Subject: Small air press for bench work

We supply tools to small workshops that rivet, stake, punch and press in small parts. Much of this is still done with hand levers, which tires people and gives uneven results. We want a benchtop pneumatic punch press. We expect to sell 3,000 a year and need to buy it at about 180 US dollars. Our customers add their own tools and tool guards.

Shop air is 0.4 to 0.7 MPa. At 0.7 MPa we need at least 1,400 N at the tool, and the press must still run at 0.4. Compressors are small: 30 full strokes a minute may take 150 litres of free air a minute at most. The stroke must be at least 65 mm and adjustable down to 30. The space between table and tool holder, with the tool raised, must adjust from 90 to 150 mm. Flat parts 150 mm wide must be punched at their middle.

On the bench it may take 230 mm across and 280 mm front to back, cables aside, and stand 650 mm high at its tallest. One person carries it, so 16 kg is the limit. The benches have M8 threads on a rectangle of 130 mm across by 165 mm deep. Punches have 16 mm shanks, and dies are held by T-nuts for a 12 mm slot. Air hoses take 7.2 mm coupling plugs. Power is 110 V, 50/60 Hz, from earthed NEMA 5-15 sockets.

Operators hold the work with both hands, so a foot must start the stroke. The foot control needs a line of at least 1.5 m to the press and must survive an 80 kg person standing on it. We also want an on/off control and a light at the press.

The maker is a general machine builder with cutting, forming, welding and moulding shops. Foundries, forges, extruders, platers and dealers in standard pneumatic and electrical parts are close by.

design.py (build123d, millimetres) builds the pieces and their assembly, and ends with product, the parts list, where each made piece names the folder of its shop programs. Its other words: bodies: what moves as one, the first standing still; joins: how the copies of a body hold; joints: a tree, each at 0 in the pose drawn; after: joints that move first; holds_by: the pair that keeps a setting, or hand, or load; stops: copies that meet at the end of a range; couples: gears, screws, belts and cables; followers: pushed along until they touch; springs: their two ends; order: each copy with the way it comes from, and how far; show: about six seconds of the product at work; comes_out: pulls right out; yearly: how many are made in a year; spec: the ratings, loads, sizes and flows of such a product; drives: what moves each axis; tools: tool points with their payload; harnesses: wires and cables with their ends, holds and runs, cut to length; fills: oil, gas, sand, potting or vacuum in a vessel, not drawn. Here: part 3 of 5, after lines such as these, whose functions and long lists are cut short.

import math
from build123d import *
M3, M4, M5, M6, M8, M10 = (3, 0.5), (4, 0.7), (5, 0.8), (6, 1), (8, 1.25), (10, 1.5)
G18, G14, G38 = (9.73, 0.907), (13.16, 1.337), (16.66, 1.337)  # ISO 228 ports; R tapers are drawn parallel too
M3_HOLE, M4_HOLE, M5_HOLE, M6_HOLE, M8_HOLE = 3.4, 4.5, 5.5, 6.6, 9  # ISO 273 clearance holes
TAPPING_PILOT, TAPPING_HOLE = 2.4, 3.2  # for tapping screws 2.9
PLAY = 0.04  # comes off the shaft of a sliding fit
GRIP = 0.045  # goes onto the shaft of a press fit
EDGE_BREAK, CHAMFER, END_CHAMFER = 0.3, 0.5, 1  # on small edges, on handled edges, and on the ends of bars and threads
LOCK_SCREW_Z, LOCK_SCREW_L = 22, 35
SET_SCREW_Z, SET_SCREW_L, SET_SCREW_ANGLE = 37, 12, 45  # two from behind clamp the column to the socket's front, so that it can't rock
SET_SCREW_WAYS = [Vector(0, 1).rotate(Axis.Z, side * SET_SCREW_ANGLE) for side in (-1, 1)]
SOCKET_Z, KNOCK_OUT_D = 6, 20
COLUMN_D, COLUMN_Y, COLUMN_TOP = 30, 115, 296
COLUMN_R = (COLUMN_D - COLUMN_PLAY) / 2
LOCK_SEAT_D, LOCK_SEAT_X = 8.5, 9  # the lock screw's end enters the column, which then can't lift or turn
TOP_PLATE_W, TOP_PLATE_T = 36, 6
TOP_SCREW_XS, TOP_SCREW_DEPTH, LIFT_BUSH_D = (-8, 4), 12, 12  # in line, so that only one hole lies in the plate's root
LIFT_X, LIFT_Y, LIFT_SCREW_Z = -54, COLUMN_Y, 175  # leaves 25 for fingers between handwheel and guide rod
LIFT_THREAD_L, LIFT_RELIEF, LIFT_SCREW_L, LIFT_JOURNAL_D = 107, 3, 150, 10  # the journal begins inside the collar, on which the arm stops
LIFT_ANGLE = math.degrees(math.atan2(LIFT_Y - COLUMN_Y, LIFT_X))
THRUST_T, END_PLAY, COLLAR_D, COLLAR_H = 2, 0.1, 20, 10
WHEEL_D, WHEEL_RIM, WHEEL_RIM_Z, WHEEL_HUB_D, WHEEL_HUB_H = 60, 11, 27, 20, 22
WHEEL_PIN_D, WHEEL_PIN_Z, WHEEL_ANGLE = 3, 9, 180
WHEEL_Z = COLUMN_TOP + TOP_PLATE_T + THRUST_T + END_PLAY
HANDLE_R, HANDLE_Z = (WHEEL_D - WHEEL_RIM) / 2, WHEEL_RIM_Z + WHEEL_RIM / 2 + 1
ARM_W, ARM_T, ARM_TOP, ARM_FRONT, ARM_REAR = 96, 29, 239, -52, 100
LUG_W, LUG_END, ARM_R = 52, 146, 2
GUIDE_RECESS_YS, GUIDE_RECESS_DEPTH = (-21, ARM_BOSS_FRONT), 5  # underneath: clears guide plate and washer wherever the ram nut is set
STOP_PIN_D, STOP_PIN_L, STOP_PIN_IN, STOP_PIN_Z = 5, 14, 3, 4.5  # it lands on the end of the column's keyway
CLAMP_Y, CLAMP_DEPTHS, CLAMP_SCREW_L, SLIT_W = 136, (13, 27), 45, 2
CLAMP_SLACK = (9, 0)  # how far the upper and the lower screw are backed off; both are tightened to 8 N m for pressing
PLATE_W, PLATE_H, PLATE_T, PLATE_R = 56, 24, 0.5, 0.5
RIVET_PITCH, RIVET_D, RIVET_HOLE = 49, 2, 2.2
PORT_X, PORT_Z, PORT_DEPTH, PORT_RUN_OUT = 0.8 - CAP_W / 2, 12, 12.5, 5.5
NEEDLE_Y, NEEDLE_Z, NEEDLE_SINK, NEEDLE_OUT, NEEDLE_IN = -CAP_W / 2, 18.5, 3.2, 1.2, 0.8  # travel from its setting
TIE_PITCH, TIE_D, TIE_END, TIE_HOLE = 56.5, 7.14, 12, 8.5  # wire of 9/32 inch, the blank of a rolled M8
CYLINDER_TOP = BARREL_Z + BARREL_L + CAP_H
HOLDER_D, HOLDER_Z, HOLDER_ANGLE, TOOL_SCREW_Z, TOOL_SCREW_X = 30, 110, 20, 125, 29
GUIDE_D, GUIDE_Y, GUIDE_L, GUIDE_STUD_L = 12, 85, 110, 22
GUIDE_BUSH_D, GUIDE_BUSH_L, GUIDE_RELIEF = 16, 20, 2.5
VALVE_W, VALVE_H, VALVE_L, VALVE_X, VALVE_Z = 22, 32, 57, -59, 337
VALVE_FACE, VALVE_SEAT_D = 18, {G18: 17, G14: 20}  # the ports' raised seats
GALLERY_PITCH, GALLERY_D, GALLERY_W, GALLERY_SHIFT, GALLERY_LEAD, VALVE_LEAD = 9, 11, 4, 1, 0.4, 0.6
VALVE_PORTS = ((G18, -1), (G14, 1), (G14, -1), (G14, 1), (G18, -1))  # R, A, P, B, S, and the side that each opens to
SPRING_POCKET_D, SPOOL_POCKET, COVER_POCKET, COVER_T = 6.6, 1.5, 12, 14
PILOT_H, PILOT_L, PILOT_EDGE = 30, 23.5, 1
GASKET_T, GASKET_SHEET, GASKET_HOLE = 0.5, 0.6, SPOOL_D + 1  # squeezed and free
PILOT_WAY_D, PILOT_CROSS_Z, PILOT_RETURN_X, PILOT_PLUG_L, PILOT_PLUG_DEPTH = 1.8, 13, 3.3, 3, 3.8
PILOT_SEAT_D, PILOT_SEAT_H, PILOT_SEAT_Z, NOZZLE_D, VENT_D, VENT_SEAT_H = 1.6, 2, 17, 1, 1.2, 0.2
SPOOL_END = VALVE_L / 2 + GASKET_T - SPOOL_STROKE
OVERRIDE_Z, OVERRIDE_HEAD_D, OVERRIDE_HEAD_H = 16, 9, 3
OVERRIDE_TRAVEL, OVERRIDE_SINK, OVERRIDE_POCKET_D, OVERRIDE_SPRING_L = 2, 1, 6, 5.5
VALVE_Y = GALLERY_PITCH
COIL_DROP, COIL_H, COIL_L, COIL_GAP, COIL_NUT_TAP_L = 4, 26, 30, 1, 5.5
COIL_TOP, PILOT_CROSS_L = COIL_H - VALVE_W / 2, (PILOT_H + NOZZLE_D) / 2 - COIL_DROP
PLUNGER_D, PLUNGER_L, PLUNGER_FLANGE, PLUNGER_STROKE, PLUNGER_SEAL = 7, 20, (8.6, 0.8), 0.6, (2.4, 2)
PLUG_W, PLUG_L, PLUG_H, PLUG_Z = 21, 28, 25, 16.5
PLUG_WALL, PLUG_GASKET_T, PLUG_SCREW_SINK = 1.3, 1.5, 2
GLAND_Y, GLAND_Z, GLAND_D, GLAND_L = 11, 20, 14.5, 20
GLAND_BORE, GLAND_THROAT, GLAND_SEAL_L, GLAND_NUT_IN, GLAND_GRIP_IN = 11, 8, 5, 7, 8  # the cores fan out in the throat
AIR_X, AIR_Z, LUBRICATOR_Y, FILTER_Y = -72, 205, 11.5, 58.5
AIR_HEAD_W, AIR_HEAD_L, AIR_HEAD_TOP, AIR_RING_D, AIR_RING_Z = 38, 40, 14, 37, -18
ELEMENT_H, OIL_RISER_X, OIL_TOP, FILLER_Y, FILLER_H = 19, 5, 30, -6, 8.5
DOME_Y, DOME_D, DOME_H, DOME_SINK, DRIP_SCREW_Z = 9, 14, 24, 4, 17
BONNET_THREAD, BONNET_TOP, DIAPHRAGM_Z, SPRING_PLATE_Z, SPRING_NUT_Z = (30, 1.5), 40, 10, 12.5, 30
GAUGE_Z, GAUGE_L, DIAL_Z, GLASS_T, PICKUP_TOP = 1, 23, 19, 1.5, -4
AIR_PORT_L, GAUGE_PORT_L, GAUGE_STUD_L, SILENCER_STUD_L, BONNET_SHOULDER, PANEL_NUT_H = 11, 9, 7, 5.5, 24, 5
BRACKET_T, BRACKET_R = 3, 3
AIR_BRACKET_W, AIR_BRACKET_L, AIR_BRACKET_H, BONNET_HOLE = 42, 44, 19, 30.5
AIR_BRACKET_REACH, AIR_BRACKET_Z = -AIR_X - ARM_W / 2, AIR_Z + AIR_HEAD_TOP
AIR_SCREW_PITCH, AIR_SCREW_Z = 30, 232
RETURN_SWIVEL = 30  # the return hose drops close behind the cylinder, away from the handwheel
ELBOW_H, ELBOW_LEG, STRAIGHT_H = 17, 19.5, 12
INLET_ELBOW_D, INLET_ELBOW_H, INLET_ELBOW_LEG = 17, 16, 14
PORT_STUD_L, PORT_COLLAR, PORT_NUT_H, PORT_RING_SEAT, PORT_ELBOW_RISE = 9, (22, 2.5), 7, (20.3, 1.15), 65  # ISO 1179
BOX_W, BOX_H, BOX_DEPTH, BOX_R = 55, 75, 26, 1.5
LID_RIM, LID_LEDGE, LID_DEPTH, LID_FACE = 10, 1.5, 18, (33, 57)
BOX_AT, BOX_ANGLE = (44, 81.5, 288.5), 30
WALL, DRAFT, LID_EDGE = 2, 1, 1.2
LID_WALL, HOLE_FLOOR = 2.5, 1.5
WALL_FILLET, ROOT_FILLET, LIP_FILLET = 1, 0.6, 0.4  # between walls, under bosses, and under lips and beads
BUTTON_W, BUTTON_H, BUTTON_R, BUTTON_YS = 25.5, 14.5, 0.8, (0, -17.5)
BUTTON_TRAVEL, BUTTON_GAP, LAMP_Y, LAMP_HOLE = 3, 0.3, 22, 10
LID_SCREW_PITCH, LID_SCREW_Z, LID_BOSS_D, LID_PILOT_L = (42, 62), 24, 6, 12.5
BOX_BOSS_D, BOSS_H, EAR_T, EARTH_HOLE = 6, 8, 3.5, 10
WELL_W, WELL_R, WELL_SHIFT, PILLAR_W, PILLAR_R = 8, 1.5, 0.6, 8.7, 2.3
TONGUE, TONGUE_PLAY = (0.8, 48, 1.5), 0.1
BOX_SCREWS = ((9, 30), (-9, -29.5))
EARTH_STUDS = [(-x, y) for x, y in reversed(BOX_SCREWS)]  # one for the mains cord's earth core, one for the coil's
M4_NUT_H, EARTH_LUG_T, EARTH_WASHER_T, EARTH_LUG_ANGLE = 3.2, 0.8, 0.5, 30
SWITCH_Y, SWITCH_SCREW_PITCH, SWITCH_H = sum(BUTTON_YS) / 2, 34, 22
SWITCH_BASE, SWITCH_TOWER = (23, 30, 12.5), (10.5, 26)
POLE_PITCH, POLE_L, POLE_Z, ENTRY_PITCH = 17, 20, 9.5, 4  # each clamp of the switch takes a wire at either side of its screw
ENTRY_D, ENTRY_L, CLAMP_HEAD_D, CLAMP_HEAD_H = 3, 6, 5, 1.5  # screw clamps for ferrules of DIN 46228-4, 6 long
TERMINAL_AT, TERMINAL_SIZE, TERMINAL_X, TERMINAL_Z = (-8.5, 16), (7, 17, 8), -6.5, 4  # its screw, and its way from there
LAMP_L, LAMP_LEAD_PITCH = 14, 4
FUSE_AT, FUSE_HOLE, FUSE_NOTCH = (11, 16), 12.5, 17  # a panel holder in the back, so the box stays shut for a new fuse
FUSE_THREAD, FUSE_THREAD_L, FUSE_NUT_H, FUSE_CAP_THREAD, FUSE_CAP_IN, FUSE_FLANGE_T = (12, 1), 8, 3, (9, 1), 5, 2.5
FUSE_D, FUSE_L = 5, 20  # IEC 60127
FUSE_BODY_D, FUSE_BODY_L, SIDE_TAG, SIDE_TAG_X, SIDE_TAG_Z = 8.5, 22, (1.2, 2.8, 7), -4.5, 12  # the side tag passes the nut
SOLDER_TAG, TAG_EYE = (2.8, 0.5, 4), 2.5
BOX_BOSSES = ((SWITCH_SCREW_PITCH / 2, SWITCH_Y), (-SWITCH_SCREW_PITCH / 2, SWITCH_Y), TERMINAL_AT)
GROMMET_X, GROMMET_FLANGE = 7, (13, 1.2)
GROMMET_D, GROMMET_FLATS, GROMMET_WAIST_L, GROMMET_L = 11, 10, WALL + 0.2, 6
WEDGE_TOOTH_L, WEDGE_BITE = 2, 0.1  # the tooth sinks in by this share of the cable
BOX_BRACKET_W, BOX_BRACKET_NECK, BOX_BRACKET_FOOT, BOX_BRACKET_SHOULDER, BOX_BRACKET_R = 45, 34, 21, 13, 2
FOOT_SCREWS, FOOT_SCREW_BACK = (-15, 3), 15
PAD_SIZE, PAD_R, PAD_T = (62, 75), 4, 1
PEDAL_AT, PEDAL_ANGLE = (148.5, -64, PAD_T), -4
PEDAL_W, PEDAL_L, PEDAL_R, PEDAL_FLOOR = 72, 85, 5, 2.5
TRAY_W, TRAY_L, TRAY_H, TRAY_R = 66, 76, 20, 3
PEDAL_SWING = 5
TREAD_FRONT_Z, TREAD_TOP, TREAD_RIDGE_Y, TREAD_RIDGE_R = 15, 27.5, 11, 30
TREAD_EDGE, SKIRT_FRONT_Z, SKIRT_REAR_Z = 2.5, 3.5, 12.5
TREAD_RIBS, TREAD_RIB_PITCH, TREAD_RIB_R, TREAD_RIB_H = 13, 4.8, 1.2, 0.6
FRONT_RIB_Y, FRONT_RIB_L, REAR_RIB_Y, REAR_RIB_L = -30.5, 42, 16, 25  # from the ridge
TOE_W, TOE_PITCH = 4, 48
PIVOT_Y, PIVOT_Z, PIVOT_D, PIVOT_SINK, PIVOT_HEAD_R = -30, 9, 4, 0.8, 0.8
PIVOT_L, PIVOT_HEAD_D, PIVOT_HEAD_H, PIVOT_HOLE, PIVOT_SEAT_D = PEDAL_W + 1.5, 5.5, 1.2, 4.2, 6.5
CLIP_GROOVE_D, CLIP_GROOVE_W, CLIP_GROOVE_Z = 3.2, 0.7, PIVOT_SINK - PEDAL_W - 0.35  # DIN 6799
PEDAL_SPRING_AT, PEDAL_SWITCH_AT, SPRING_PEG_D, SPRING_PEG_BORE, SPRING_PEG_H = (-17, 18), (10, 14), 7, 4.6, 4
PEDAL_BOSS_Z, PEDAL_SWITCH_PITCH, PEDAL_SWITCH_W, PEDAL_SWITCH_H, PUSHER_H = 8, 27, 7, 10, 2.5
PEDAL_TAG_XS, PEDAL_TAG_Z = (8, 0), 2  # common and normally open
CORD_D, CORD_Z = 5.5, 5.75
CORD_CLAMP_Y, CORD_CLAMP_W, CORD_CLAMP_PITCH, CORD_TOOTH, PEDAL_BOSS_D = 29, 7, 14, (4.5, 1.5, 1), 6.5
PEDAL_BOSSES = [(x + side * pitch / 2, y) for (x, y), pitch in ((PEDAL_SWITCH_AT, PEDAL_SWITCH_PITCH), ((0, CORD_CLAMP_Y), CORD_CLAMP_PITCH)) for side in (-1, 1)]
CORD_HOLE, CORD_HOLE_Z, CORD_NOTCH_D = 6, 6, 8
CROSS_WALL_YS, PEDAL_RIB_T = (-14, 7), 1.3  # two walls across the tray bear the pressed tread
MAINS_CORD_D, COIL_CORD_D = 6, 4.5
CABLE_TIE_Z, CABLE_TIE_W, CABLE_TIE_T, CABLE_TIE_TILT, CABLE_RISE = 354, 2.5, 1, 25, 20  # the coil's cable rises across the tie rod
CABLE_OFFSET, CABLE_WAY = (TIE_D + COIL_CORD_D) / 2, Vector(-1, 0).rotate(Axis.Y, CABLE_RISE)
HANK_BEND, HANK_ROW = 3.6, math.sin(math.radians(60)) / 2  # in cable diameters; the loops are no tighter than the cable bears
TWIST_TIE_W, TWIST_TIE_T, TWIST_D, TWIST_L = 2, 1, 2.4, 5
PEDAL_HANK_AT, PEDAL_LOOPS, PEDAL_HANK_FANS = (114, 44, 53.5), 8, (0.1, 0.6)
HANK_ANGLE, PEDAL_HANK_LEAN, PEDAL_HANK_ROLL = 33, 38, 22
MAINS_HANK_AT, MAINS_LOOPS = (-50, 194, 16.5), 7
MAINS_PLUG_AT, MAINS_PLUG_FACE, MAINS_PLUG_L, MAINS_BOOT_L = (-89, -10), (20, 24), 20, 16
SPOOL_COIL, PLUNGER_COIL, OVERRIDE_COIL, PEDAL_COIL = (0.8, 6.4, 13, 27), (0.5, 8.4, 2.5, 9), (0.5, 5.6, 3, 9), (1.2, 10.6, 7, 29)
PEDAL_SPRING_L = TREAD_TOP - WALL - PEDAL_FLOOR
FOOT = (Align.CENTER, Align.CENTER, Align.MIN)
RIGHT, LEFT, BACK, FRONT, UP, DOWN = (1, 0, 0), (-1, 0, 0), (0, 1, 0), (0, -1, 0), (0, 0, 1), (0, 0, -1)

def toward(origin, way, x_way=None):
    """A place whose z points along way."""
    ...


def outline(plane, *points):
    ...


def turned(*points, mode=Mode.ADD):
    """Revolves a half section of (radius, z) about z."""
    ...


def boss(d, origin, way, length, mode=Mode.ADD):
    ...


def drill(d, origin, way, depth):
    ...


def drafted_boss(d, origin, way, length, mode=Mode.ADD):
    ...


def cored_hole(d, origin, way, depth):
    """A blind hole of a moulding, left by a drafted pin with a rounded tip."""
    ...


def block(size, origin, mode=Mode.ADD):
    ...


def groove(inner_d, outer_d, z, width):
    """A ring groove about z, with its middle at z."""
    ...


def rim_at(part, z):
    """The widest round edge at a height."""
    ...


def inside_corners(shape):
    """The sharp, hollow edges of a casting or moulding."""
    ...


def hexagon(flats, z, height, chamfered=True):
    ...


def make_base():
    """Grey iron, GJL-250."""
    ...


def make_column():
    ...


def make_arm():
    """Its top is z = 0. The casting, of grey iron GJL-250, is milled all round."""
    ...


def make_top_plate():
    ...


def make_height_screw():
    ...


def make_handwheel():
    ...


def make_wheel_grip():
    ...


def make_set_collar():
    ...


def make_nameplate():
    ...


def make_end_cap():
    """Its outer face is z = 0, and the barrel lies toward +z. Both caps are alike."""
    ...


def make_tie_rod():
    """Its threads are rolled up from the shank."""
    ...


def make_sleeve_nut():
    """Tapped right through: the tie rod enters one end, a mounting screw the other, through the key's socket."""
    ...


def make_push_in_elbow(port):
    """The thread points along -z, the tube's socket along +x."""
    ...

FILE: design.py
def make_regulator_knob():
    with BuildPart() as part:  # with its adjusting screw
        with BuildSketch(Plane.XY.offset(BONNET_TOP - 10)):
            Circle(14)
            with PolarLocations(14.8, 16):
                Circle(1.5, mode=Mode.SUBTRACT)
        extrude(amount=20)
        drill(23.4, (0, 0, BONNET_TOP), DOWN, 10)
        boss(6, (0, 0, BONNET_TOP), DOWN, 20)
        boss(10, (0, 0, BONNET_TOP - 3), DOWN, 1.5)
    return part.part


def make_panel_nut():
    with BuildPart() as part:
        with BuildSketch():
            Circle(18)
            with PolarLocations(18.8, 12):
                Circle(1.5, mode=Mode.SUBTRACT)
            Circle(BONNET_THREAD[0] / 2, mode=Mode.SUBTRACT)
        extrude(amount=PANEL_NUT_H)
    return part.part


def make_gauge():
    with BuildPart() as part:
        boss(G18[0], (0, 0, 0), DOWN, GAUGE_STUD_L)
        add(hexagon(11, 0, 5))
        boss(40, (0, 0, 5), UP, GAUGE_L - 5)
        drill(37, (0, 0, GAUGE_L), DOWN, GLASS_T)
        drill(35, (0, 0, DIAL_Z), UP, GAUGE_L)
        drill(2, (0, 0, 0), DOWN, GAUGE_STUD_L)
    return part.part


def make_gauge_dial():
    with BuildPart() as part:  # 0 to 1 MPa
        Cylinder(17.5, 0.8, align=FOOT)
        with PolarLocations(14.5, 11, start_angle=-45, angular_range=270, endpoint=True):
            block((3.5, 0.6, 0.3), (0, 0, 0.5), Mode.SUBTRACT)
        boss(4, (0, 0, 0), UP, 1.8)
        with Locations(Rot(0, 0, 225)):
            block((12, 1, 0.5), (6, 0, 1.2))
    return part.part


def make_sight_dome():
    """The oil drips from its spout; the screw in its side sets the rate."""
    outer, neck, eye = DOME_D / 2, DOME_D / 2 - 1.5, DOME_H - DOME_D / 2
    with BuildPart() as part:
        with BuildSketch(Plane.XZ) as half:
            Polygon((0, -DOME_SINK), (neck, -DOME_SINK), (neck, eye - 7), (outer, eye - 3), (outer, DOME_H), (0, DOME_H), align=None)
            fillet(half.vertices().group_by(Axis.Y)[-1].sort_by(Axis.X)[-1], 5)
        revolve(axis=Axis.Z)
        drill(2 * neck - 2.4, (0, 0, eye - 3), DOWN, DOME_H)
        boss(3, (0, 0, eye), DOWN, 8)
        drill(1, (0, 0, DRIP_SCREW_Z), DOWN, 8)
        drill(3, (1, 0, DRIP_SCREW_Z), LEFT, DOME_D)
    return part.part


def make_drip_knob():
    """z = 0 is on the dome's axis."""
    with BuildPart() as part:
        with BuildSketch(Plane.XY.offset(DOME_D / 2 + 0.5)):
            Circle(3)
            with PolarLocations(3.2, 12):
                Circle(0.45, mode=Mode.SUBTRACT)
        extrude(amount=8)
        turned((0, -1), (0.5, -1), (1.5, 2), (1.5, DOME_D / 2 + 1), (0, DOME_D / 2 + 1))
    return part.part


def make_filler_plug():
    with BuildPart() as part:
        Cylinder(5, FILLER_H, align=FOOT)
        chamfer(part.edges().filter_by(GeomType.CIRCLE), CHAMFER)
        block((1.2, 10, 2), (0, 0, FILLER_H - 2), Mode.SUBTRACT)
        boss(M8[0], (0, 0, 0), DOWN, 7)
    return part.part


def angle_strip(foot, upright, width):
    """Bent strip: the foot lies on z = 0 along +x, and the upright's outer face is x = 0."""
    t = BRACKET_T
    with BuildPart() as part:
        with BuildSketch(Plane.XZ) as section:
            Polygon((0, 0), (foot, 0), (foot, t), (t, t), (t, upright), (0, upright), align=None)
            fillet(section.vertices().sort_by_distance((t, t))[0], t)
            fillet(section.vertices().sort_by_distance((0, 0))[0], 2 * t)
        extrude(amount=width / 2, both=True)
        fillet(part.edges().filter_by(Axis.Z).group_by(Axis.X)[-1], BRACKET_R)
    return part.part


def make_air_bracket():
    with BuildPart() as part:
        add(angle_strip(AIR_BRACKET_L, AIR_BRACKET_H, AIR_BRACKET_W))
        fillet(part.edges().filter_by(Axis.X).group_by(Axis.Z)[-1], BRACKET_R)
        drill(BONNET_HOLE, (AIR_BRACKET_REACH, 0, 0), UP, BRACKET_T)
        with GridLocations(0, AIR_SCREW_PITCH, 1, 2):
            drill(M5_HOLE, (0, 0, AIR_SCREW_Z - AIR_BRACKET_Z), RIGHT, BRACKET_T)
    return part.part


# Switch box
def make_box_bracket():
    """Its y runs across the box, against the box's own x."""
    middle = BOX_AT[2] - ARM_TOP
    height = middle + BOX_H / 2 - 1
    with BuildPart() as part:
        add(angle_strip(BOX_BRACKET_FOOT, height, BOX_BRACKET_W))
        with GridLocations(0, BOX_BRACKET_NECK + BOX_BRACKET_W, 1, 2):
            block((3 * BRACKET_T, BOX_BRACKET_W, height), (0, 0, BOX_BRACKET_SHOULDER), Mode.SUBTRACT)  # clears the lid screws
        fillet(part.edges().filter_by(Axis.X).filter_by_position(Axis.Z, BOX_BRACKET_SHOULDER, height), BOX_BRACKET_R)
        with BuildSketch(Plane.YZ), Locations((-BOX_BRACKET_NECK / 2, middle + FUSE_AT[1])):  # clears the fuse holder
            SlotCenterToCenter(BOX_BRACKET_NECK - 2 * FUSE_AT[0], FUSE_NOTCH)
        extrude(amount=BRACKET_T, mode=Mode.SUBTRACT)
        for x, y in BOX_SCREWS:
            drill(M4_HOLE, (0, -x, middle + y), RIGHT, BRACKET_T)
        for x, y in EARTH_STUDS:
            drill(M4[0], (0, -x, middle + y), RIGHT, BRACKET_T)  # self-clinching stud
        for x in FOOT_SCREWS:
            drill(M5_HOLE, (FOOT_SCREW_BACK, -x, 0), UP, BRACKET_T)
    return part.part


def grommet_waist():
    with BuildSketch() as sketch:
        Circle(GROMMET_D / 2)
        Rectangle(GROMMET_FLATS, GROMMET_D + 1, mode=Mode.INTERSECT)
    return sketch.sketch


def cable_entries(z):
    """Of the pedal's cable, the mains cord and the coil's cable: z points out of the box, x toward the lid."""
    return [toward((x, way[1] * BOX_H / 2, z), way, UP) for x, way in ((-GROMMET_X, FRONT), (GROMMET_X, FRONT), (0, BACK))]


def cable_holes(z):
    """Half of each lies in the box, and half in its lid. Their flats keep the grommets from turning."""
    with BuildPart() as hole:
        extrude(grommet_waist(), amount=2 * WALL, both=True)
    return [entry * hole.part for entry in cable_entries(z)]


def box_room():
    """The inside of the box at its seam, with a screw pillar in each corner."""
    with BuildSketch() as sketch:
        room = Rectangle(BOX_W - 2 * WALL, BOX_H - 2 * WALL)
        with Locations(room.vertices()):
            Rectangle(2 * PILLAR_W, 2 * PILLAR_W, mode=Mode.SUBTRACT)
        fillet(sketch.vertices().sort_by_distance((0, 0))[4:], WELL_R)
        fillet(sketch.vertices().sort_by_distance((0, 0))[:4], PILLAR_R)
    return sketch.sketch


def lid_screw_wells():
    """The lid's screws go in from the back, through the box's pillars."""
    with BuildPart() as well:
        with BuildSketch():
            RectangleRounded(WELL_W, WELL_W, WELL_R)
        extrude(amount=LID_SCREW_Z)
        draft(well.faces().sort_by(Axis.Z)[1:-1], Plane.XY, DRAFT)
        fillet(well.edges().group_by(Axis.Z)[-1], ROOT_FILLET)
    return [corner * well.part for corner in GridLocations(*(pitch + 2 * WELL_SHIFT for pitch in LID_SCREW_PITCH), 2, 2)]


def tongues(play=0):
    """Two lips on the seam, z = 0, that locate the lid; with play, the lid's rebates for them."""
    width, length, height = TONGUE
    inner, outer, top = BOX_W / 2 - WALL - 3 * play, BOX_W / 2 - WALL + width + play, height + 2 * play
    with BuildPart() as part:
        with BuildSketch(Plane.XZ) as section:
            Polygon((inner, -0.5), (outer + 0.8, -0.5), (outer + 0.8, 0), (outer, 0), (outer, top), (inner, top), align=None)
            fillet(section.vertices().group_by(Axis.X)[1], LIP_FILLET)
            mirror(about=Plane.YZ)
        extrude(amount=length / 2 + play, both=True)
    return part.part


def make_switch_box():
    seam = Plane((0, 0, BOX_DEPTH), x_dir=RIGHT, z_dir=DOWN)
    with BuildPart() as part:
        with BuildSketch(seam):
            RectangleRounded(BOX_W, BOX_H, BOX_R)
        extrude(amount=BOX_DEPTH, taper=DRAFT)
        with BuildSketch(seam):
            add(box_room())
        extrude(amount=BOX_DEPTH - WALL, taper=DRAFT, mode=Mode.SUBTRACT)
        fillet(inside_corners(part.part), WALL_FILLET)
        with Locations(*BOX_BOSSES):
            drafted_boss(BOX_BOSS_D, (0, 0, WALL), UP, BOSS_H - WALL)
        fillet(inside_corners(part.part), ROOT_FILLET)
        add(lid_screw_wells(), mode=Mode.SUBTRACT)
        with GridLocations(*LID_SCREW_PITCH, 2, 2):
            Hole(TAPPING_HOLE / 2)
        add(Pos(0, 0, BOX_DEPTH) * tongues())
        add([cored_hole(TAPPING_PILOT, (x, y, BOSS_H), DOWN, BOSS_H - HOLE_FLOOR) for x, y in BOX_BOSSES], mode=Mode.SUBTRACT)
        with Locations(*BOX_SCREWS):
            drill(M4_HOLE, (0, 0, 0), UP, WALL)
        with Locations(*EARTH_STUDS):
            drill(EARTH_HOLE, (0, 0, 0), UP, WALL + 1)
        drill(FUSE_HOLE, (*FUSE_AT, 0), UP, WALL)
        add(cable_holes(BOX_DEPTH), mode=Mode.SUBTRACT)
    return part.part


def lid_room():
    """The lid's inside, round its four screw bosses."""
    rim, shoulder = (BOX_W, BOX_H), LID_RIM - WALL - 0.3
    with BuildPart() as part:
        for z, size, inset in ((0, rim, WALL), (shoulder, rim, WALL + 0.15), (LID_DEPTH - LID_WALL, LID_FACE, LID_LEDGE)):
            with BuildSketch(Plane.XY.offset(z)):
                Rectangle(*(side - 2 * inset for side in size))
        loft(ruled=True)
        fillet(part.edges().filter_by_position(Axis.Z, 1, LID_DEPTH), WALL_FILLET)
        with GridLocations(*LID_SCREW_PITCH, 2, 2):
            drafted_boss(LID_BOSS_D, (0, 0, LID_DEPTH), DOWN, LID_DEPTH, Mode.SUBTRACT)
        fillet(part.edges(Select.NEW).filter_by_position(Axis.Z, shoulder, LID_DEPTH), LIP_FILLET)
    return part.part


def make_box_lid():
    """z = 0 is the seam."""
    with BuildPart() as part:
        with BuildSketch():
            RectangleRounded(BOX_W, BOX_H, BOX_R)
        extrude(amount=LID_RIM, taper=DRAFT)
        with BuildSketch(Plane.XY.offset(LID_RIM)):
            RectangleRounded(BOX_W - 2 * LID_LEDGE, BOX_H - 2 * LID_LEDGE, LID_EDGE)
        with BuildSketch(Plane.XY.offset(LID_DEPTH)):
            RectangleRounded(*LID_FACE, LID_EDGE)
        loft()
        fillet(inside_corners(part.part) + part.faces().sort_by(Axis.Z)[-1].edges(), LID_EDGE)
        add([lid_room(), tongues(TONGUE_PLAY)], mode=Mode.SUBTRACT)
        add([cored_hole(TAPPING_PILOT, corner.position, UP, LID_PILOT_L) for corner in GridLocations(*LID_SCREW_PITCH, 2, 2)], mode=Mode.SUBTRACT)
        with BuildSketch(Plane.XY.offset(LID_RIM)):
            with Locations(*((0, y) for y in BUTTON_YS)):
                RectangleRounded(BUTTON_W + 2 * BUTTON_GAP, BUTTON_H + 2 * BUTTON_GAP, BUTTON_R + BUTTON_GAP)
            with Locations((0, LAMP_Y)):
                Circle(LAMP_HOLE / 2)
        extrude(amount=LID_DEPTH, mode=Mode.SUBTRACT)
        add(cable_holes(0), mode=Mode.SUBTRACT)
    return part.part


def clamp_head(z):
    """The slotted head of a terminal's screw."""
    boss(CLAMP_HEAD_D, (0, 0, z), UP, CLAMP_HEAD_H)
    block((0.8, CLAMP_HEAD_D, CLAMP_HEAD_H), (0, 0, z + CLAMP_HEAD_H / 2), Mode.SUBTRACT)


def make_power_switch():
    """Two-pole latching block, with line clamps 1 and 3 below and load clamps 2 and 4 above; z = 0 is on the box's bosses."""
    width, _, deck = SWITCH_BASE
    with BuildPart() as part:
        Box(*SWITCH_BASE, align=FOOT)
        Box(*SWITCH_TOWER, SWITCH_H, align=FOOT)
        with BuildSketch():
            SlotCenterToCenter(SWITCH_SCREW_PITCH, 7.5)
            with GridLocations(SWITCH_SCREW_PITCH, 0, 2, 1):
                Circle(TAPPING_HOLE / 2, mode=Mode.SUBTRACT)
        extrude(amount=EAR_T)
        for y in BUTTON_YS:
            block((8.2, 6.2, 6 + BUTTON_TRAVEL), (0, y - SWITCH_Y, SWITCH_H - 6 - BUTTON_TRAVEL), Mode.SUBTRACT)
        with GridLocations(POLE_PITCH, POLE_L, 2, 2):
            clamp_head(deck)
        with GridLocations(0, POLE_L, 1, 2), GridLocations(0, ENTRY_PITCH, 1, 2):
            for side in (-1, 1):
                drill(ENTRY_D, (side * width / 2, 0, POLE_Z), (-side, 0, 0), ENTRY_L)
    return part.part


def make_button():
    top = BOX_DEPTH + LID_DEPTH + BUTTON_TRAVEL + 0.5 - BOSS_H - SWITCH_H
    with BuildPart() as part:
        with BuildSketch(Plane.XY.offset(top)):
            RectangleRounded(BUTTON_W, BUTTON_H, BUTTON_R)
        extrude(amount=-8)
        fillet(part.faces().sort_by(Axis.Z)[-1].edges(), 0.5)
        block((8, 6, top), (0, 0, -6))
    return part.part


def make_lamp():
    """Its barb snaps behind the lid's face."""
    neck = LAMP_HOLE / 2 - 0.05
    with BuildPart() as part:
        with BuildSketch(Plane.XZ):
            with BuildLine():
                Polyline((0, 4.5), (0, -LAMP_L), (4.5, -LAMP_L), (4.5, -6), (5.4, -LID_WALL), (neck, -LID_WALL), (neck, 0), (6, 0), (6, 1.5), (4.5, 2))
                TangentArc((0, 4.5), (4.5, 2), tangent=(1, 0))
            make_face()
        revolve(axis=Axis.Z)
    return part.part


def make_terminal_block():
    """One way with a clamp at each end; the origin is under the screw of its foot."""
    width, length, height = TERMINAL_SIZE
    with BuildPart() as part:
        with BuildSketch():
            with Locations((TERMINAL_X / 4, 0)):
                SlotCenterToCenter(-TERMINAL_X / 2, width)
            Circle(TAPPING_HOLE / 2, mode=Mode.SUBTRACT)
        extrude(amount=EAR_T)
        with Locations((TERMINAL_X, 0)):
            Box(*TERMINAL_SIZE, align=FOOT)
            with GridLocations(0, length / 2, 1, 2):
                clamp_head(height)
            for side in (-1, 1):
                drill(ENTRY_D, (0, side * length / 2, TERMINAL_Z), (0, -side, 0), ENTRY_L)
    return part.part


def make_fuse_holder():
    """z = 0 is the box's back."""
    with BuildPart() as part:
        boss(15, (0, 0, 0), DOWN, FUSE_FLANGE_T)
        boss(FUSE_THREAD[0], (0, 0, 0), UP, FUSE_THREAD_L)
        boss(FUSE_BODY_D, (0, 0, 0), UP, FUSE_BODY_L)
        block(SOLDER_TAG, (0, 0, FUSE_BODY_L))  # end tag, for the live core
        block(SIDE_TAG, (SIDE_TAG_X, 0, SIDE_TAG_Z))
        drill(FUSE_D + 0.4, (0, 0, 0), UP, FUSE_L)
        drill(FUSE_CAP_THREAD[0], (0, 0, -FUSE_FLANGE_T), UP, FUSE_CAP_IN + 2)
    return part.part


def make_fuse_cap():
    """z = 0 is the holder's mouth. It grips the fuse, and draws it out."""
    with BuildPart() as part:
        with BuildSketch():
            Circle(6.5)
            with PolarLocations(6.8, 12):
                Circle(0.8, mode=Mode.SUBTRACT)
        extrude(amount=-10)
        boss(FUSE_CAP_THREAD[0], (0, 0, 0), UP, FUSE_CAP_IN)
        drill(FUSE_D, (0, 0, FUSE_FLANGE_T), UP, FUSE_CAP_IN)
    return part.part


def grommet_blank(cable_d):
    """A strain relief bush, closed; z = 0 is the wall's outer face."""
    with BuildPart() as part:
        boss(GROMMET_FLANGE[0], (0, 0, 0), UP, GROMMET_FLANGE[1])
        extrude(grommet_waist(), amount=-GROMMET_L)
        boss(GROMMET_FLANGE[0], (0, 0, -GROMMET_WAIST_L), DOWN, GROMMET_FLANGE[1])
        Hole(cable_d / 2)
    return part.part


def wedge_slot(cable_d, mode):
    block((GROMMET_D, 0.9 * cable_d, 2 * GROMMET_L), (GROMMET_D / 2, 0, -GROMMET_L), mode)


def make_grommet(cable_d):
    with BuildPart() as part:
        add(grommet_blank(cable_d))
        wedge_slot(cable_d, Mode.SUBTRACT)
    return part.part


def make_grommet_wedge(cable_d):
    """The lid presses it into the grommet's slot, and its tooth into the cable's sheath."""
    with BuildPart() as part:
        add(grommet_blank(cable_d))
        with Locations(((0.5 - WEDGE_BITE / 2) * cable_d, 0, -GROMMET_WAIST_L)):
            Box(WEDGE_BITE * cable_d + 0.2, cable_d, WEDGE_TOOTH_L)
        wedge_slot(cable_d, Mode.INTERSECT)
    return part.part


def tied_pair(grow):
    """The outline round a tie rod and the cable that crosses behind it, in the slanting plane of their tie."""
    rod, cord = TIE_D / 2, COIL_CORD_D / 2
    with BuildSketch() as sketch:
        for y, radius, slant in ((0, rod, CABLE_TIE_TILT), (CABLE_OFFSET, cord, 90 - CABLE_RISE - CABLE_TIE_TILT)):
            reach = (radius + CABLE_TIE_W / 2 * math.sin(math.radians(slant))) / math.cos(math.radians(slant))
            with Locations((0, y)):
                SlotOverall(2 * (reach + grow), 2 * (radius + grow))
        with Locations((0, CABLE_OFFSET / 2)):
            Rectangle(TIE_D + 2 * grow, CABLE_OFFSET)
    return sketch.sketch


def make_cable_tie():
    """Round a tie rod at its origin and the coil's cable behind it."""
    with BuildPart() as part:
        extrude(tied_pair(CABLE_TIE_T), amount=CABLE_TIE_W / 2, both=True)
        with Locations((TIE_D / 2 + 3, CABLE_OFFSET / 2)):
            Box(4, 4, 4)
            Box(10, CABLE_TIE_T, CABLE_TIE_W, align=(Align.MIN, Align.CENTER, Align.CENTER))
        extrude(tied_pair(0), amount=CABLE_TIE_W, both=True, mode=Mode.SUBTRACT)
    return part.part


def hank_strands(d, loops):
    """Where a hank's strands pass its tie: in two nested rows, the first and the last a little apart."""
    apart = {0: -2 * TWIST_TIE_T, loops: 2 * TWIST_TIE_T}
    return [((k - loops / 2) * d / 2 + apart.get(k, 0), (-1) ** k * HANK_ROW * d) for k in range(loops + 1)]


def make_twist_tie(d, loops):
    """Round the waist of a hank, with a turn round its first and its last strand, so that neither pulls through."""
    strands = hank_strands(d, loops)
    with BuildSketch() as waist:
        Polygon(strands[0], strands[1], strands[1::2][-1], strands[::2][-1], align=None)
        offset(amount=d / 2)
    with BuildPart() as part:
        with BuildSketch():
            offset(waist.sketch, amount=TWIST_TIE_T)
            add(waist.sketch, mode=Mode.SUBTRACT)
            with Locations(strands[0], strands[-1]):
                Circle(d / 2 + TWIST_TIE_T)
                Circle(d / 2, mode=Mode.SUBTRACT)
        extrude(amount=TWIST_TIE_W / 2, both=True)
        boss(TWIST_D, (0, -(HANK_ROW + 0.5) * d, 0), FRONT, TWIST_L)  # its twisted ends
    return part.part


def make_mains_plug():
    with BuildPart() as part:  # NEMA 5-15
        with BuildSketch():
            RectangleRounded(*MAINS_PLUG_FACE, 6)
        extrude(amount=-MAINS_PLUG_L)
        with Locations(toward((0, 0, -MAINS_PLUG_L), DOWN)):
            Cone(8, 4.5, MAINS_BOOT_L, align=FOOT)
        with GridLocations(12.7, 0, 2, 1):
            block((1.5, 6.4, 16), (0, -4, 0))
        boss(4.8, (0, 7.9, 0), UP, 20)
    return part.part


# Pedal
def make_pedal_base():
    with BuildPart() as part:
        with BuildSketch(Plane.XY.offset(PEDAL_FLOOR)):
            RectangleRounded(TRAY_W, TRAY_L, TRAY_R)
        extrude(amount=TRAY_H, taper=DRAFT)
        with BuildSketch(Plane.XY.offset(PEDAL_FLOOR + TRAY_H)):
            RectangleRounded(TRAY_W - 2 * WALL, TRAY_L - 2 * WALL, TRAY_R / 2)
            with Locations(*((0, y) for y in CROSS_WALL_YS)):
                Rectangle(TRAY_W, PEDAL_RIB_T, mode=Mode.SUBTRACT)
        extrude(amount=TRAY_H, dir=DOWN, taper=DRAFT, mode=Mode.SUBTRACT)
        pressed = Pos(0, PIVOT_Y, PIVOT_Z) * Rot(-PEDAL_SWING, 0, 0) * Pos(0, -PIVOT_Y, -PIVOT_Z)
        extrude(pressed * tread_side(WALL), amount=PEDAL_W, both=True, mode=Mode.INTERSECT)  # rim and cross walls stop the tread
        extrude(tread_side(WALL + 0.3), amount=PEDAL_W, both=True, mode=Mode.INTERSECT)
        with BuildSketch():
            RectangleRounded(PEDAL_W, PEDAL_L, PEDAL_R)
        extrude(amount=PEDAL_FLOOR, taper=DRAFT)
        fillet(inside_corners(part.part), WALL_FILLET)
        drafted_boss(SPRING_PEG_D, (*PEDAL_SPRING_AT, PEDAL_FLOOR), UP, SPRING_PEG_H)
        with Locations(*PEDAL_BOSSES):
            drafted_boss(PEDAL_BOSS_D, (0, 0, PEDAL_FLOOR), UP, PEDAL_BOSS_Z - PEDAL_FLOOR)
        with BuildSketch(Plane((0, CORD_CLAMP_Y, PEDAL_FLOOR))):  # bites into the cable
            SlotOverall(*CORD_TOOTH[:2])
        extrude(amount=CORD_TOOTH[2], taper=DRAFT)
        fillet(inside_corners(part.part), ROOT_FILLET)
        add([cored_hole(TAPPING_PILOT, (x, y, PEDAL_BOSS_Z), DOWN, PEDAL_BOSS_Z - HOLE_FLOOR) for x, y in PEDAL_BOSSES], mode=Mode.SUBTRACT)
        add(cored_hole(SPRING_PEG_BORE, (*PEDAL_SPRING_AT, PEDAL_FLOOR + SPRING_PEG_H), DOWN, SPRING_PEG_H), mode=Mode.SUBTRACT)
        drill(PIVOT_HOLE, (-PEDAL_W / 2, PIVOT_Y, PIVOT_Z), RIGHT, PEDAL_W)
        drill(CORD_HOLE, (0, TRAY_L / 2 - 2 * WALL, CORD_HOLE_Z), BACK, 3 * WALL)
    return part.part


def make_pedal_pad():
    """Keeps the pedal from sliding on the floor."""
    with BuildPart() as part:
        with BuildSketch():
            RectangleRounded(*PAD_SIZE, PAD_R)
        extrude(amount=PAD_T)
    return part.part


def tread_side(inset):
    """All that lies under the tread's top, seen from the side."""
    slope = (TREAD_TOP - TREAD_FRONT_Z) / (TREAD_RIDGE_Y + PEDAL_L / 2)
    reach, top = PEDAL_L / 2 + 5, TREAD_TOP - inset
    with BuildSketch(Plane.YZ) as side:
        Polygon((-reach, -10), (reach, -10), (reach, top), (TREAD_RIDGE_Y, top), (-reach, top - slope * (TREAD_RIDGE_Y + reach)), align=None)
        fillet(side.vertices().group_by(Axis.X)[1], TREAD_RIDGE_R)
    return side.sketch


def under_skirt():
    """All that lies under the tread's skirt, but for two toes that stop its rise."""
    end = PEDAL_L / 2
    with BuildPart() as part:
        side = outline(Plane.YZ, (-end, 0), (end + 10, 0), (end + 8, SKIRT_REAR_Z), (end, SKIRT_REAR_Z), (PIVOT_Y + PIVOT_D, SKIRT_FRONT_Z), (-end, SKIRT_FRONT_Z))
        extrude(side, amount=PEDAL_W, both=True)
        boss(CORD_NOTCH_D, (0, end - 2 * WALL, SKIRT_REAR_Z - 0.5), BACK, 3 * WALL)  # clears the cable
        with GridLocations(TOE_PITCH, 0, 2, 1):
            block((TOE_W, 3 * WALL, SKIRT_FRONT_Z), (0, -end, PEDAL_FLOOR), Mode.SUBTRACT)
    return part.part


def tread_hollow():
    with BuildPart() as part:
        with BuildSketch(Plane.XY.offset(PEDAL_FLOOR)):
            RectangleRounded(PEDAL_W - 2 * WALL, PEDAL_L - 2 * WALL, PEDAL_R - WALL)
        extrude(amount=TREAD_TOP, taper=DRAFT)
        extrude(tread_side(WALL), amount=PEDAL_W, both=True, mode=Mode.INTERSECT)
        fillet(crown_edges(part), WALL_FILLET)
        add(under_skirt())
    return part.part


def crown_edges(part):
    """Where the tread's top meets its sides."""
    sides = part.faces().filter_by(lambda face: abs(face.normal_at().Z) < 0.1).edges()
    return [edge for edge in part.faces().filter_by(lambda face: face.normal_at().Z > 0.9).edges() if edge in sides]

def tread_ribs(place, length):
    """A row of round beads that stand a little out of the face z = 0 of place."""
    with BuildPart() as bead:
        with BuildSketch(Plane.YZ):
            SlotOverall(length, 2 * TREAD_RIB_R)
            split(bisect_by=Plane.XZ)
        revolve(axis=Axis.Y)
    return [place * Pos(0, 0, TREAD_RIB_H - TREAD_RIB_R) * spot * bead.part for spot in GridLocations(TREAD_RIB_PITCH, 0, TREAD_RIBS, 1)]


def make_tread():
    end = PEDAL_L / 2
    slope = math.degrees(math.atan2(TREAD_TOP - TREAD_FRONT_Z, TREAD_RIDGE_Y + end))
    ridge, ceiling = Pos(0, TREAD_RIDGE_Y, TREAD_TOP), TREAD_TOP - WALL
    with BuildPart() as part:
        with BuildSketch(Plane.XY.offset(PEDAL_FLOOR)):
            RectangleRounded(PEDAL_W, PEDAL_L, PEDAL_R)
        extrude(amount=TREAD_TOP, taper=DRAFT)
        extrude(tread_side(0), amount=PEDAL_W, both=True, mode=Mode.INTERSECT)
        fillet(crown_edges(part), TREAD_EDGE)
        add(tread_ribs(ridge * Rot(slope, 0, 0) * Pos(0, FRONT_RIB_Y), FRONT_RIB_L))
        add(tread_ribs(ridge * Pos(0, REAR_RIB_Y), REAR_RIB_L))
        fillet(inside_corners(part.part), LIP_FILLET)
        add(tread_hollow(), mode=Mode.SUBTRACT)
        drafted_boss(SPRING_PEG_D, (*PEDAL_SPRING_AT, ceiling), DOWN, SPRING_PEG_H)
        block((PEDAL_RIB_T, 4, PUSHER_H), (*PEDAL_SWITCH_AT, ceiling - PUSHER_H))  # presses the microswitch
        roots = inside_corners(part.part).filter_by_position(Axis.Z, ceiling - PUSHER_H, ceiling + 0.1)
        fillet(roots, ROOT_FILLET)
        add(cored_hole(SPRING_PEG_BORE, (*PEDAL_SPRING_AT, ceiling - SPRING_PEG_H), UP, SPRING_PEG_H), mode=Mode.SUBTRACT)
        drill(PIVOT_HOLE, (-PEDAL_W / 2, PIVOT_Y, PIVOT_Z), RIGHT, PEDAL_W)
        drill(PIVOT_SEAT_D, (PEDAL_W / 2 - PIVOT_SINK, PIVOT_Y, PIVOT_Z), RIGHT, WALL)
    return part.part


def make_pedal_pin():
    with BuildPart() as part:
        boss(PIVOT_HEAD_D, (0, 0, 0), UP, PIVOT_HEAD_H)
        boss(PIVOT_D, (0, 0, 0), DOWN, PIVOT_L)
        fillet(rim_at(part, PIVOT_HEAD_H), PIVOT_HEAD_R)
        chamfer(rim_at(part, -PIVOT_L), CHAMFER)
        groove(CLIP_GROOVE_D, PIVOT_D, CLIP_GROOVE_Z, CLIP_GROOVE_W)
    return part.part


def make_cord_clamp():
    with BuildPart() as part:
        with BuildSketch():
            SlotCenterToCenter(CORD_CLAMP_PITCH, CORD_CLAMP_W)
        extrude(amount=EAR_T, taper=DRAFT)
        with GridLocations(CORD_CLAMP_PITCH, 0, 2, 1):
            Hole(TAPPING_HOLE / 2)
    return part.part


def make_microswitch():
    with BuildPart() as part:
        Box(20, PEDAL_SWITCH_W, PEDAL_SWITCH_H, align=FOOT)
        with BuildSketch():
            SlotCenterToCenter(PEDAL_SWITCH_PITCH, PEDAL_SWITCH_W)
            with GridLocations(PEDAL_SWITCH_PITCH, 0, 2, 1):
                Circle(TAPPING_HOLE / 2, mode=Mode.SUBTRACT)
        extrude(amount=EAR_T)
        drill(3.2, (0, 0, PEDAL_SWITCH_H), DOWN, 5.2)
        for x in PEDAL_TAG_XS:
            block(SOLDER_TAG, toward((x, PEDAL_SWITCH_W / 2, PEDAL_TAG_Z), BACK, RIGHT))
    return part.part


# Springs, each as a tube of its fitted length
def coil_spring(coil, fitted_length):
    wire, outside, *_ = coil
    return make_ring(outside - 2 * wire, outside, fitted_length)


def make_pedal_spring():
    return coil_spring(PEDAL_COIL, PEDAL_SPRING_L)


# Standard parts
def make_cap_screw(d, length):
    head, key = {3: (5.5, 2.5), 5: (8.5, 4), 6: (10, 5), 8: (13, 6)}[d]
    tip = min(0.12 * d, 0.6)
    with BuildPart() as part:
        turned((0, -length), (d / 2 - tip, -length), (d / 2, tip - length), (d / 2, 0), (head / 2, 0), (head / 2, 0.9 * d), (head / 2 - 0.09 * d, d), (0, d))
        add(hexagon(key, 0.45 * d, d, chamfered=False), mode=Mode.SUBTRACT)
    return part.part


def make_pan_screw(d, length, pointed=False):
    head, height = {2.9: (5.5, 2.4), 3: (5.6, 2.4), 4: (8, 3.1)}[d]
    tip_r, tip_l = (0.3, 0.8 * d) if pointed else (0.38 * d, 0.12 * d)
    with BuildPart() as part:
        turned((0, -length), (tip_r, -length), (d / 2, tip_l - length), (d / 2, 0), (head / 2, 0), (head / 2, height), (0, height))
        fillet(part.edges().sort_by(Axis.Z)[-1], 0.5 * height)
        with PolarLocations(0, 2, angular_range=180):
            block((0.5 * head, 0.2 * d, height), (0, 0, 0.4 * height), Mode.SUBTRACT)
    return part.part


def make_set_screw(d, length):
    key, socket, tip = d / 2, {5: 2, 8: 5}[d], 0.6
    with BuildPart() as part:
        turned((0, -length), (d / 2 - tip, -length), (d / 2, tip - length), (d / 2, 0), (0, 0))
        add(hexagon(key, -socket, socket, chamfered=False), mode=Mode.SUBTRACT)
    return part.part


def make_nut(d, flats, height):
    with BuildPart() as part:
        add(hexagon(flats, 0, height))
        Hole(d / 2)
    return part.part


def make_box_nut():
    with BuildPart() as part:
        add(hexagon(7, 0, M4_NUT_H))
        with Locations((0, 0, M4_NUT_H)):
            Cone(3.3, 2.8, 1.8, align=FOOT)  # holds the nylon ring
        Hole(M4[0] / 2)
    return part.part


def make_earth_washer():
    with BuildPart() as part:
        add(make_ring(4.3, 8, EARTH_WASHER_T))
        with PolarLocations(4, 8):
            block((2, 1, EARTH_WASHER_T), (0, 0, 0), Mode.SUBTRACT)
    return part.part


def make_ring(bore, outside, height):
    """A washer, a bush, or a coil spring at its fitted length."""
    with BuildPart() as part:
        Cylinder(outside / 2, height, align=FOOT)
        Hole(bore / 2)
    return part.part


def make_pin(d, length):
    with BuildPart() as part:
        Cylinder(d / 2, length, align=FOOT)
        chamfer(part.edges().filter_by(GeomType.CIRCLE), min(d / 10, 0.3))
    return part.part


def make_spring_pin(d, length):
    with BuildPart() as part:
        add(make_pin(d + 2 * GRIP, length))
        Hole(d / 4)
    return part.part


def make_earth_stud():
    with BuildPart() as part:
        turned((0, 0), (2, 0), (2, 11.5), (1.5, 12), (0, 12))
    return part.part


def make_o_ring(bore, cord):
    """bore is that of the ring as it is stretched into its groove."""
    with BuildPart() as part:
        Torus((bore + cord) / 2, cord / 2)
    return part.part


def make_ball(d):
    with BuildPart() as part:
        Sphere(d / 2)
    return part.part


def make_e_clip():
    with BuildPart() as part:
        Cylinder(3.5, 0.6, align=FOOT)
        Hole(1.6)
        block((2.7, 4, 0.6), (0, 2, 0), Mode.SUBTRACT)
    return part.part


def make_drive_rivet():
    shank = (RIVET_D + GRIP) / 2
    with BuildPart() as part:
        turned((0, -5), (shank - 0.2, -5), (shank, -4.5), (shank, 0), (2, 0), (2, 1.3), (0, 1.3))
        fillet(part.edges().sort_by(Axis.Z)[-1], 1.1)
    return part.part


# Where the modules stand
ON_COLUMN = Pos(0, COLUMN_Y, COLUMN_TOP) * Rot(0, 0, LIFT_ANGLE)
LIFT = Pos(LIFT_X, LIFT_Y) * Rot(0, 0, WHEEL_ANGLE)
COLLAR_Z = COLUMN_TOP - THRUST_T - COLLAR_H
CAPS = (Pos(0, 0, ARM_TOP) * Rot(0, 0, -90), Pos(0, 0, CYLINDER_TOP) * Rot(180, 0, 0))  # the lower port faces the column
TIES = GridLocations(TIE_PITCH, TIE_PITCH, 2, 2).locations
HOOD_TIES = TIES[1:3]  # two opposite corners
NEEDLE = toward((0, NEEDLE_Y + NEEDLE_SINK, NEEDLE_Z), BACK)
PORT = toward((PORT_X, 0, PORT_Z), LEFT, BACK)
HOLDER = Rot(0, 0, HOLDER_ANGLE)
VALVE = toward((VALVE_X, VALVE_Y, VALVE_Z), BACK, LEFT)
PILOT = toward((VALVE_X, VALVE_Y - VALVE_L / 2 - GASKET_T, VALVE_Z), FRONT, RIGHT)
CORE = PILOT * Pos(0, -COIL_DROP, PILOT_L)
PLUNGER = PILOT * Pos(0, -COIL_DROP, PILOT_SEAT_Z)
OVERRIDE = PILOT * toward((0, PILOT_H / 2, OVERRIDE_Z), BACK, RIGHT)
COIL = CORE * Pos(0, 0, COIL_GAP)
ON_COIL = toward((0, COIL_TOP, PLUG_Z), BACK, RIGHT)
PLUG = COIL * ON_COIL * Pos(0, 0, PLUG_GASKET_T)
GLAND = PLUG * toward((0, GLAND_Y + GLAND_L, GLAND_Z), BACK)
PILOT_PLUG = PILOT * toward((0, -PILOT_H / 2, PILOT_CROSS_Z), FRONT)
COVER = VALVE * Pos(0, 0, VALVE_L / 2 + GASKET_T)
PORT_R, PORT_A, PORT_P, PORT_B, PORT_S = (VALVE * toward((0, side * VALVE_FACE, k * GALLERY_PITCH), (0, side, 0), RIGHT)
                                          for k, (_, side) in enumerate(VALVE_PORTS, -2))
SPOOL_SPRING = VALVE * Pos(0, 0, SPOOL_END - SPOOL_POCKET)
PLUNGER_SPRING = PLUNGER * Pos(0, 0, PLUNGER_FLANGE[1])
OVERRIDE_SPRING = OVERRIDE * Pos(0, 0, -OVERRIDE_SINK - OVERRIDE_SPRING_L)
FILTER, LUBRICATOR = Pos(AIR_X, FILTER_Y, AIR_Z), Pos(AIR_X, LUBRICATOR_Y, AIR_Z)
GAUGE = FILTER * toward((-AIR_HEAD_W / 2, 0, GAUGE_Z), LEFT, FRONT)
INLET_ELBOW = FILTER * toward((0, AIR_HEAD_L / 2, 0), BACK, LEFT)
INLET = INLET_ELBOW * toward((INLET_ELBOW_LEG, 0, INLET_ELBOW_H), RIGHT)
SUPPLY_ELBOW = LUBRICATOR * toward((0, -AIR_HEAD_L / 2, 0), FRONT, UP)
RETURN_ELBOW = PORT_B * Rot(0, 0, -90 - RETURN_SWIVEL)
PORT_ELBOW = CAPS[0] * PORT * Rot(0, 0, 180 + PORT_ELBOW_RISE)
ELBOW_SOCKET = toward((ELBOW_LEG, 0, ELBOW_H), RIGHT)
BOX_FOOT = Pos(*BOX_AT[:2], ARM_TOP) * Rot(0, 0, BOX_ANGLE)
BOX = Pos(BOX_AT) * Rot(0, 0, BOX_ANGLE) * Rot(90, 0, 0)
FUSE, TERMINAL, LAMP = BOX * Pos(*FUSE_AT), BOX * Pos(*TERMINAL_AT, BOSS_H), BOX * Pos(0, LAMP_Y, BOX_DEPTH + LID_DEPTH)
PEDAL_ENTRY, MAINS_ENTRY, COIL_ENTRY = (BOX * entry for entry in cable_entries(BOX_DEPTH))
PEDAL = Pos(PEDAL_AT) * Rot(0, 0, PEDAL_ANGLE)
PEDAL_SPRING = PEDAL * Pos(*PEDAL_SPRING_AT, PEDAL_FLOOR)
PEDAL_SWITCH = PEDAL * Pos(*PEDAL_SWITCH_AT, PEDAL_BOSS_Z)
PEDAL_ANCHOR, MAINS_ANCHOR, COIL_ANCHOR = (entry * Pos(0, 0, -GROMMET_WAIST_L) for entry in (PEDAL_ENTRY, MAINS_ENTRY, COIL_ENTRY))
GLAND_ANCHOR = GLAND * Pos(0, 0, -GLAND_GRIP_IN)
CLAMP_ANCHOR = PEDAL * toward((0, CORD_CLAMP_Y, CORD_Z), BACK)
CABLE_TIE = Pos(TIE_PITCH / 2, TIE_PITCH / 2, CABLE_TIE_Z)
FLIP = Rot(180, 0, 0)
PEDAL_HANK = Pos(PEDAL_HANK_AT) * Rot(0, 0, HANK_ANGLE) * Rot(0, -PEDAL_HANK_LEAN, 0) * Rot(0, 0, PEDAL_HANK_ROLL) * FLIP
MAINS_HANK = Pos(MAINS_HANK_AT) * Rot(0, 0, HANK_ANGLE) * toward((0, 0, 0), BACK, DOWN)
MAINS_PLUG = toward((*MAINS_PLUG_AT, MAINS_PLUG_FACE[0] / 2), FRONT, DOWN)

if __name__ == "__main__":
    end_cap, sleeve_nut, tie_rod, push_in_elbow, button = make_end_cap(), make_sleeve_nut(), make_tie_rod(), make_push_in_elbow(G14), make_button()
    tapping_screw, bracket_screw = make_pan_screw(2.9, 9.5, pointed=True), make_cap_screw(5, 10)
    assembly = Compound(children=[
        Pos() * make_base(),  # Base-1
        Pos(0, COLUMN_Y, SOCKET_Z) * make_column(),  # Column-1
        toward((LOCK_SEAT_X + LOCK_SCREW_L, COLUMN_Y, LOCK_SCREW_Z), RIGHT) * make_cap_screw(8, LOCK_SCREW_L),  # Column screw-1
        *[toward((0, COLUMN_Y, SET_SCREW_Z), way) * Pos(0, 0, COLUMN_R + SET_SCREW_L) * make_set_screw(8, SET_SCREW_L) for way in SET_SCREW_WAYS],  # Column set screw
        Pos(0, 0, ARM_TOP) * make_arm(),  # Arm-1
        *[toward((LUG_W / 2 + slack, CLAMP_Y, ARM_TOP - below), RIGHT) * make_cap_screw(8, CLAMP_SCREW_L) for below, slack in zip(CLAMP_DEPTHS, CLAMP_SLACK)],  # Clamp screw
        toward((0, ARM_FRONT, ARM_TOP - ARM_T / 2), FRONT, RIGHT) * make_nameplate(),  # Nameplate-1
        *[toward((side * RIVET_PITCH / 2, ARM_FRONT - PLATE_T, ARM_TOP - ARM_T / 2), FRONT) * make_drive_rivet() for side in (-1, 1)],  # Drive rivet
        Pos(0, GUIDE_Y, ARM_TOP - (ARM_T - GUIDE_RECESS_DEPTH + GUIDE_BUSH_L) / 2) * make_ring(GUIDE_D, GUIDE_BUSH_D + GRIP, GUIDE_BUSH_L),  # Guide bush-1
        toward((STOP_PIN_IN - COLUMN_D / 2, COLUMN_Y, ARM_TOP + STOP_PIN_Z), LEFT) * make_spring_pin(STOP_PIN_D, STOP_PIN_L),  # Stop pin-1
        ON_COLUMN * make_top_plate(),  # Top plate-1
        LIFT * Pos(0, 0, COLUMN_TOP) * make_ring(LIFT_JOURNAL_D, LIFT_BUSH_D + GRIP, TOP_PLATE_T),  # Journal bush-1
        *[ON_COLUMN * Pos(x, 0, TOP_PLATE_T) * make_cap_screw(6, 16) for x in TOP_SCREW_XS],  # Top plate screw
        LIFT * Pos(0, 0, LIFT_SCREW_Z) * make_height_screw(),  # Height screw-1
        LIFT * Pos(0, 0, COLLAR_Z) * make_set_collar(),  # Set collar-1
        LIFT * toward((LIFT_JOURNAL_D / 2 - PLAY + 5, 0, COLLAR_Z + COLLAR_H / 2), RIGHT) * make_set_screw(5, 5),  # Collar screw-1
        *[LIFT * Pos(0, 0, z - THRUST_T) * make_ring(10.2, COLLAR_D, THRUST_T) for z in (COLUMN_TOP, WHEEL_Z - END_PLAY)],  # Thrust washer
        LIFT * Pos(0, 0, WHEEL_Z) * make_handwheel(),  # Handwheel-1
        LIFT * toward((0, -WHEEL_HUB_D / 2, WHEEL_Z + WHEEL_PIN_Z), BACK) * make_spring_pin(WHEEL_PIN_D, WHEEL_HUB_D),  # Handwheel pin-1
        LIFT * Pos(HANDLE_R, 0, WHEEL_Z + HANDLE_Z) * make_wheel_grip(),  # Handwheel grip-1

        *[cap * end_cap for cap in CAPS],  # End cap
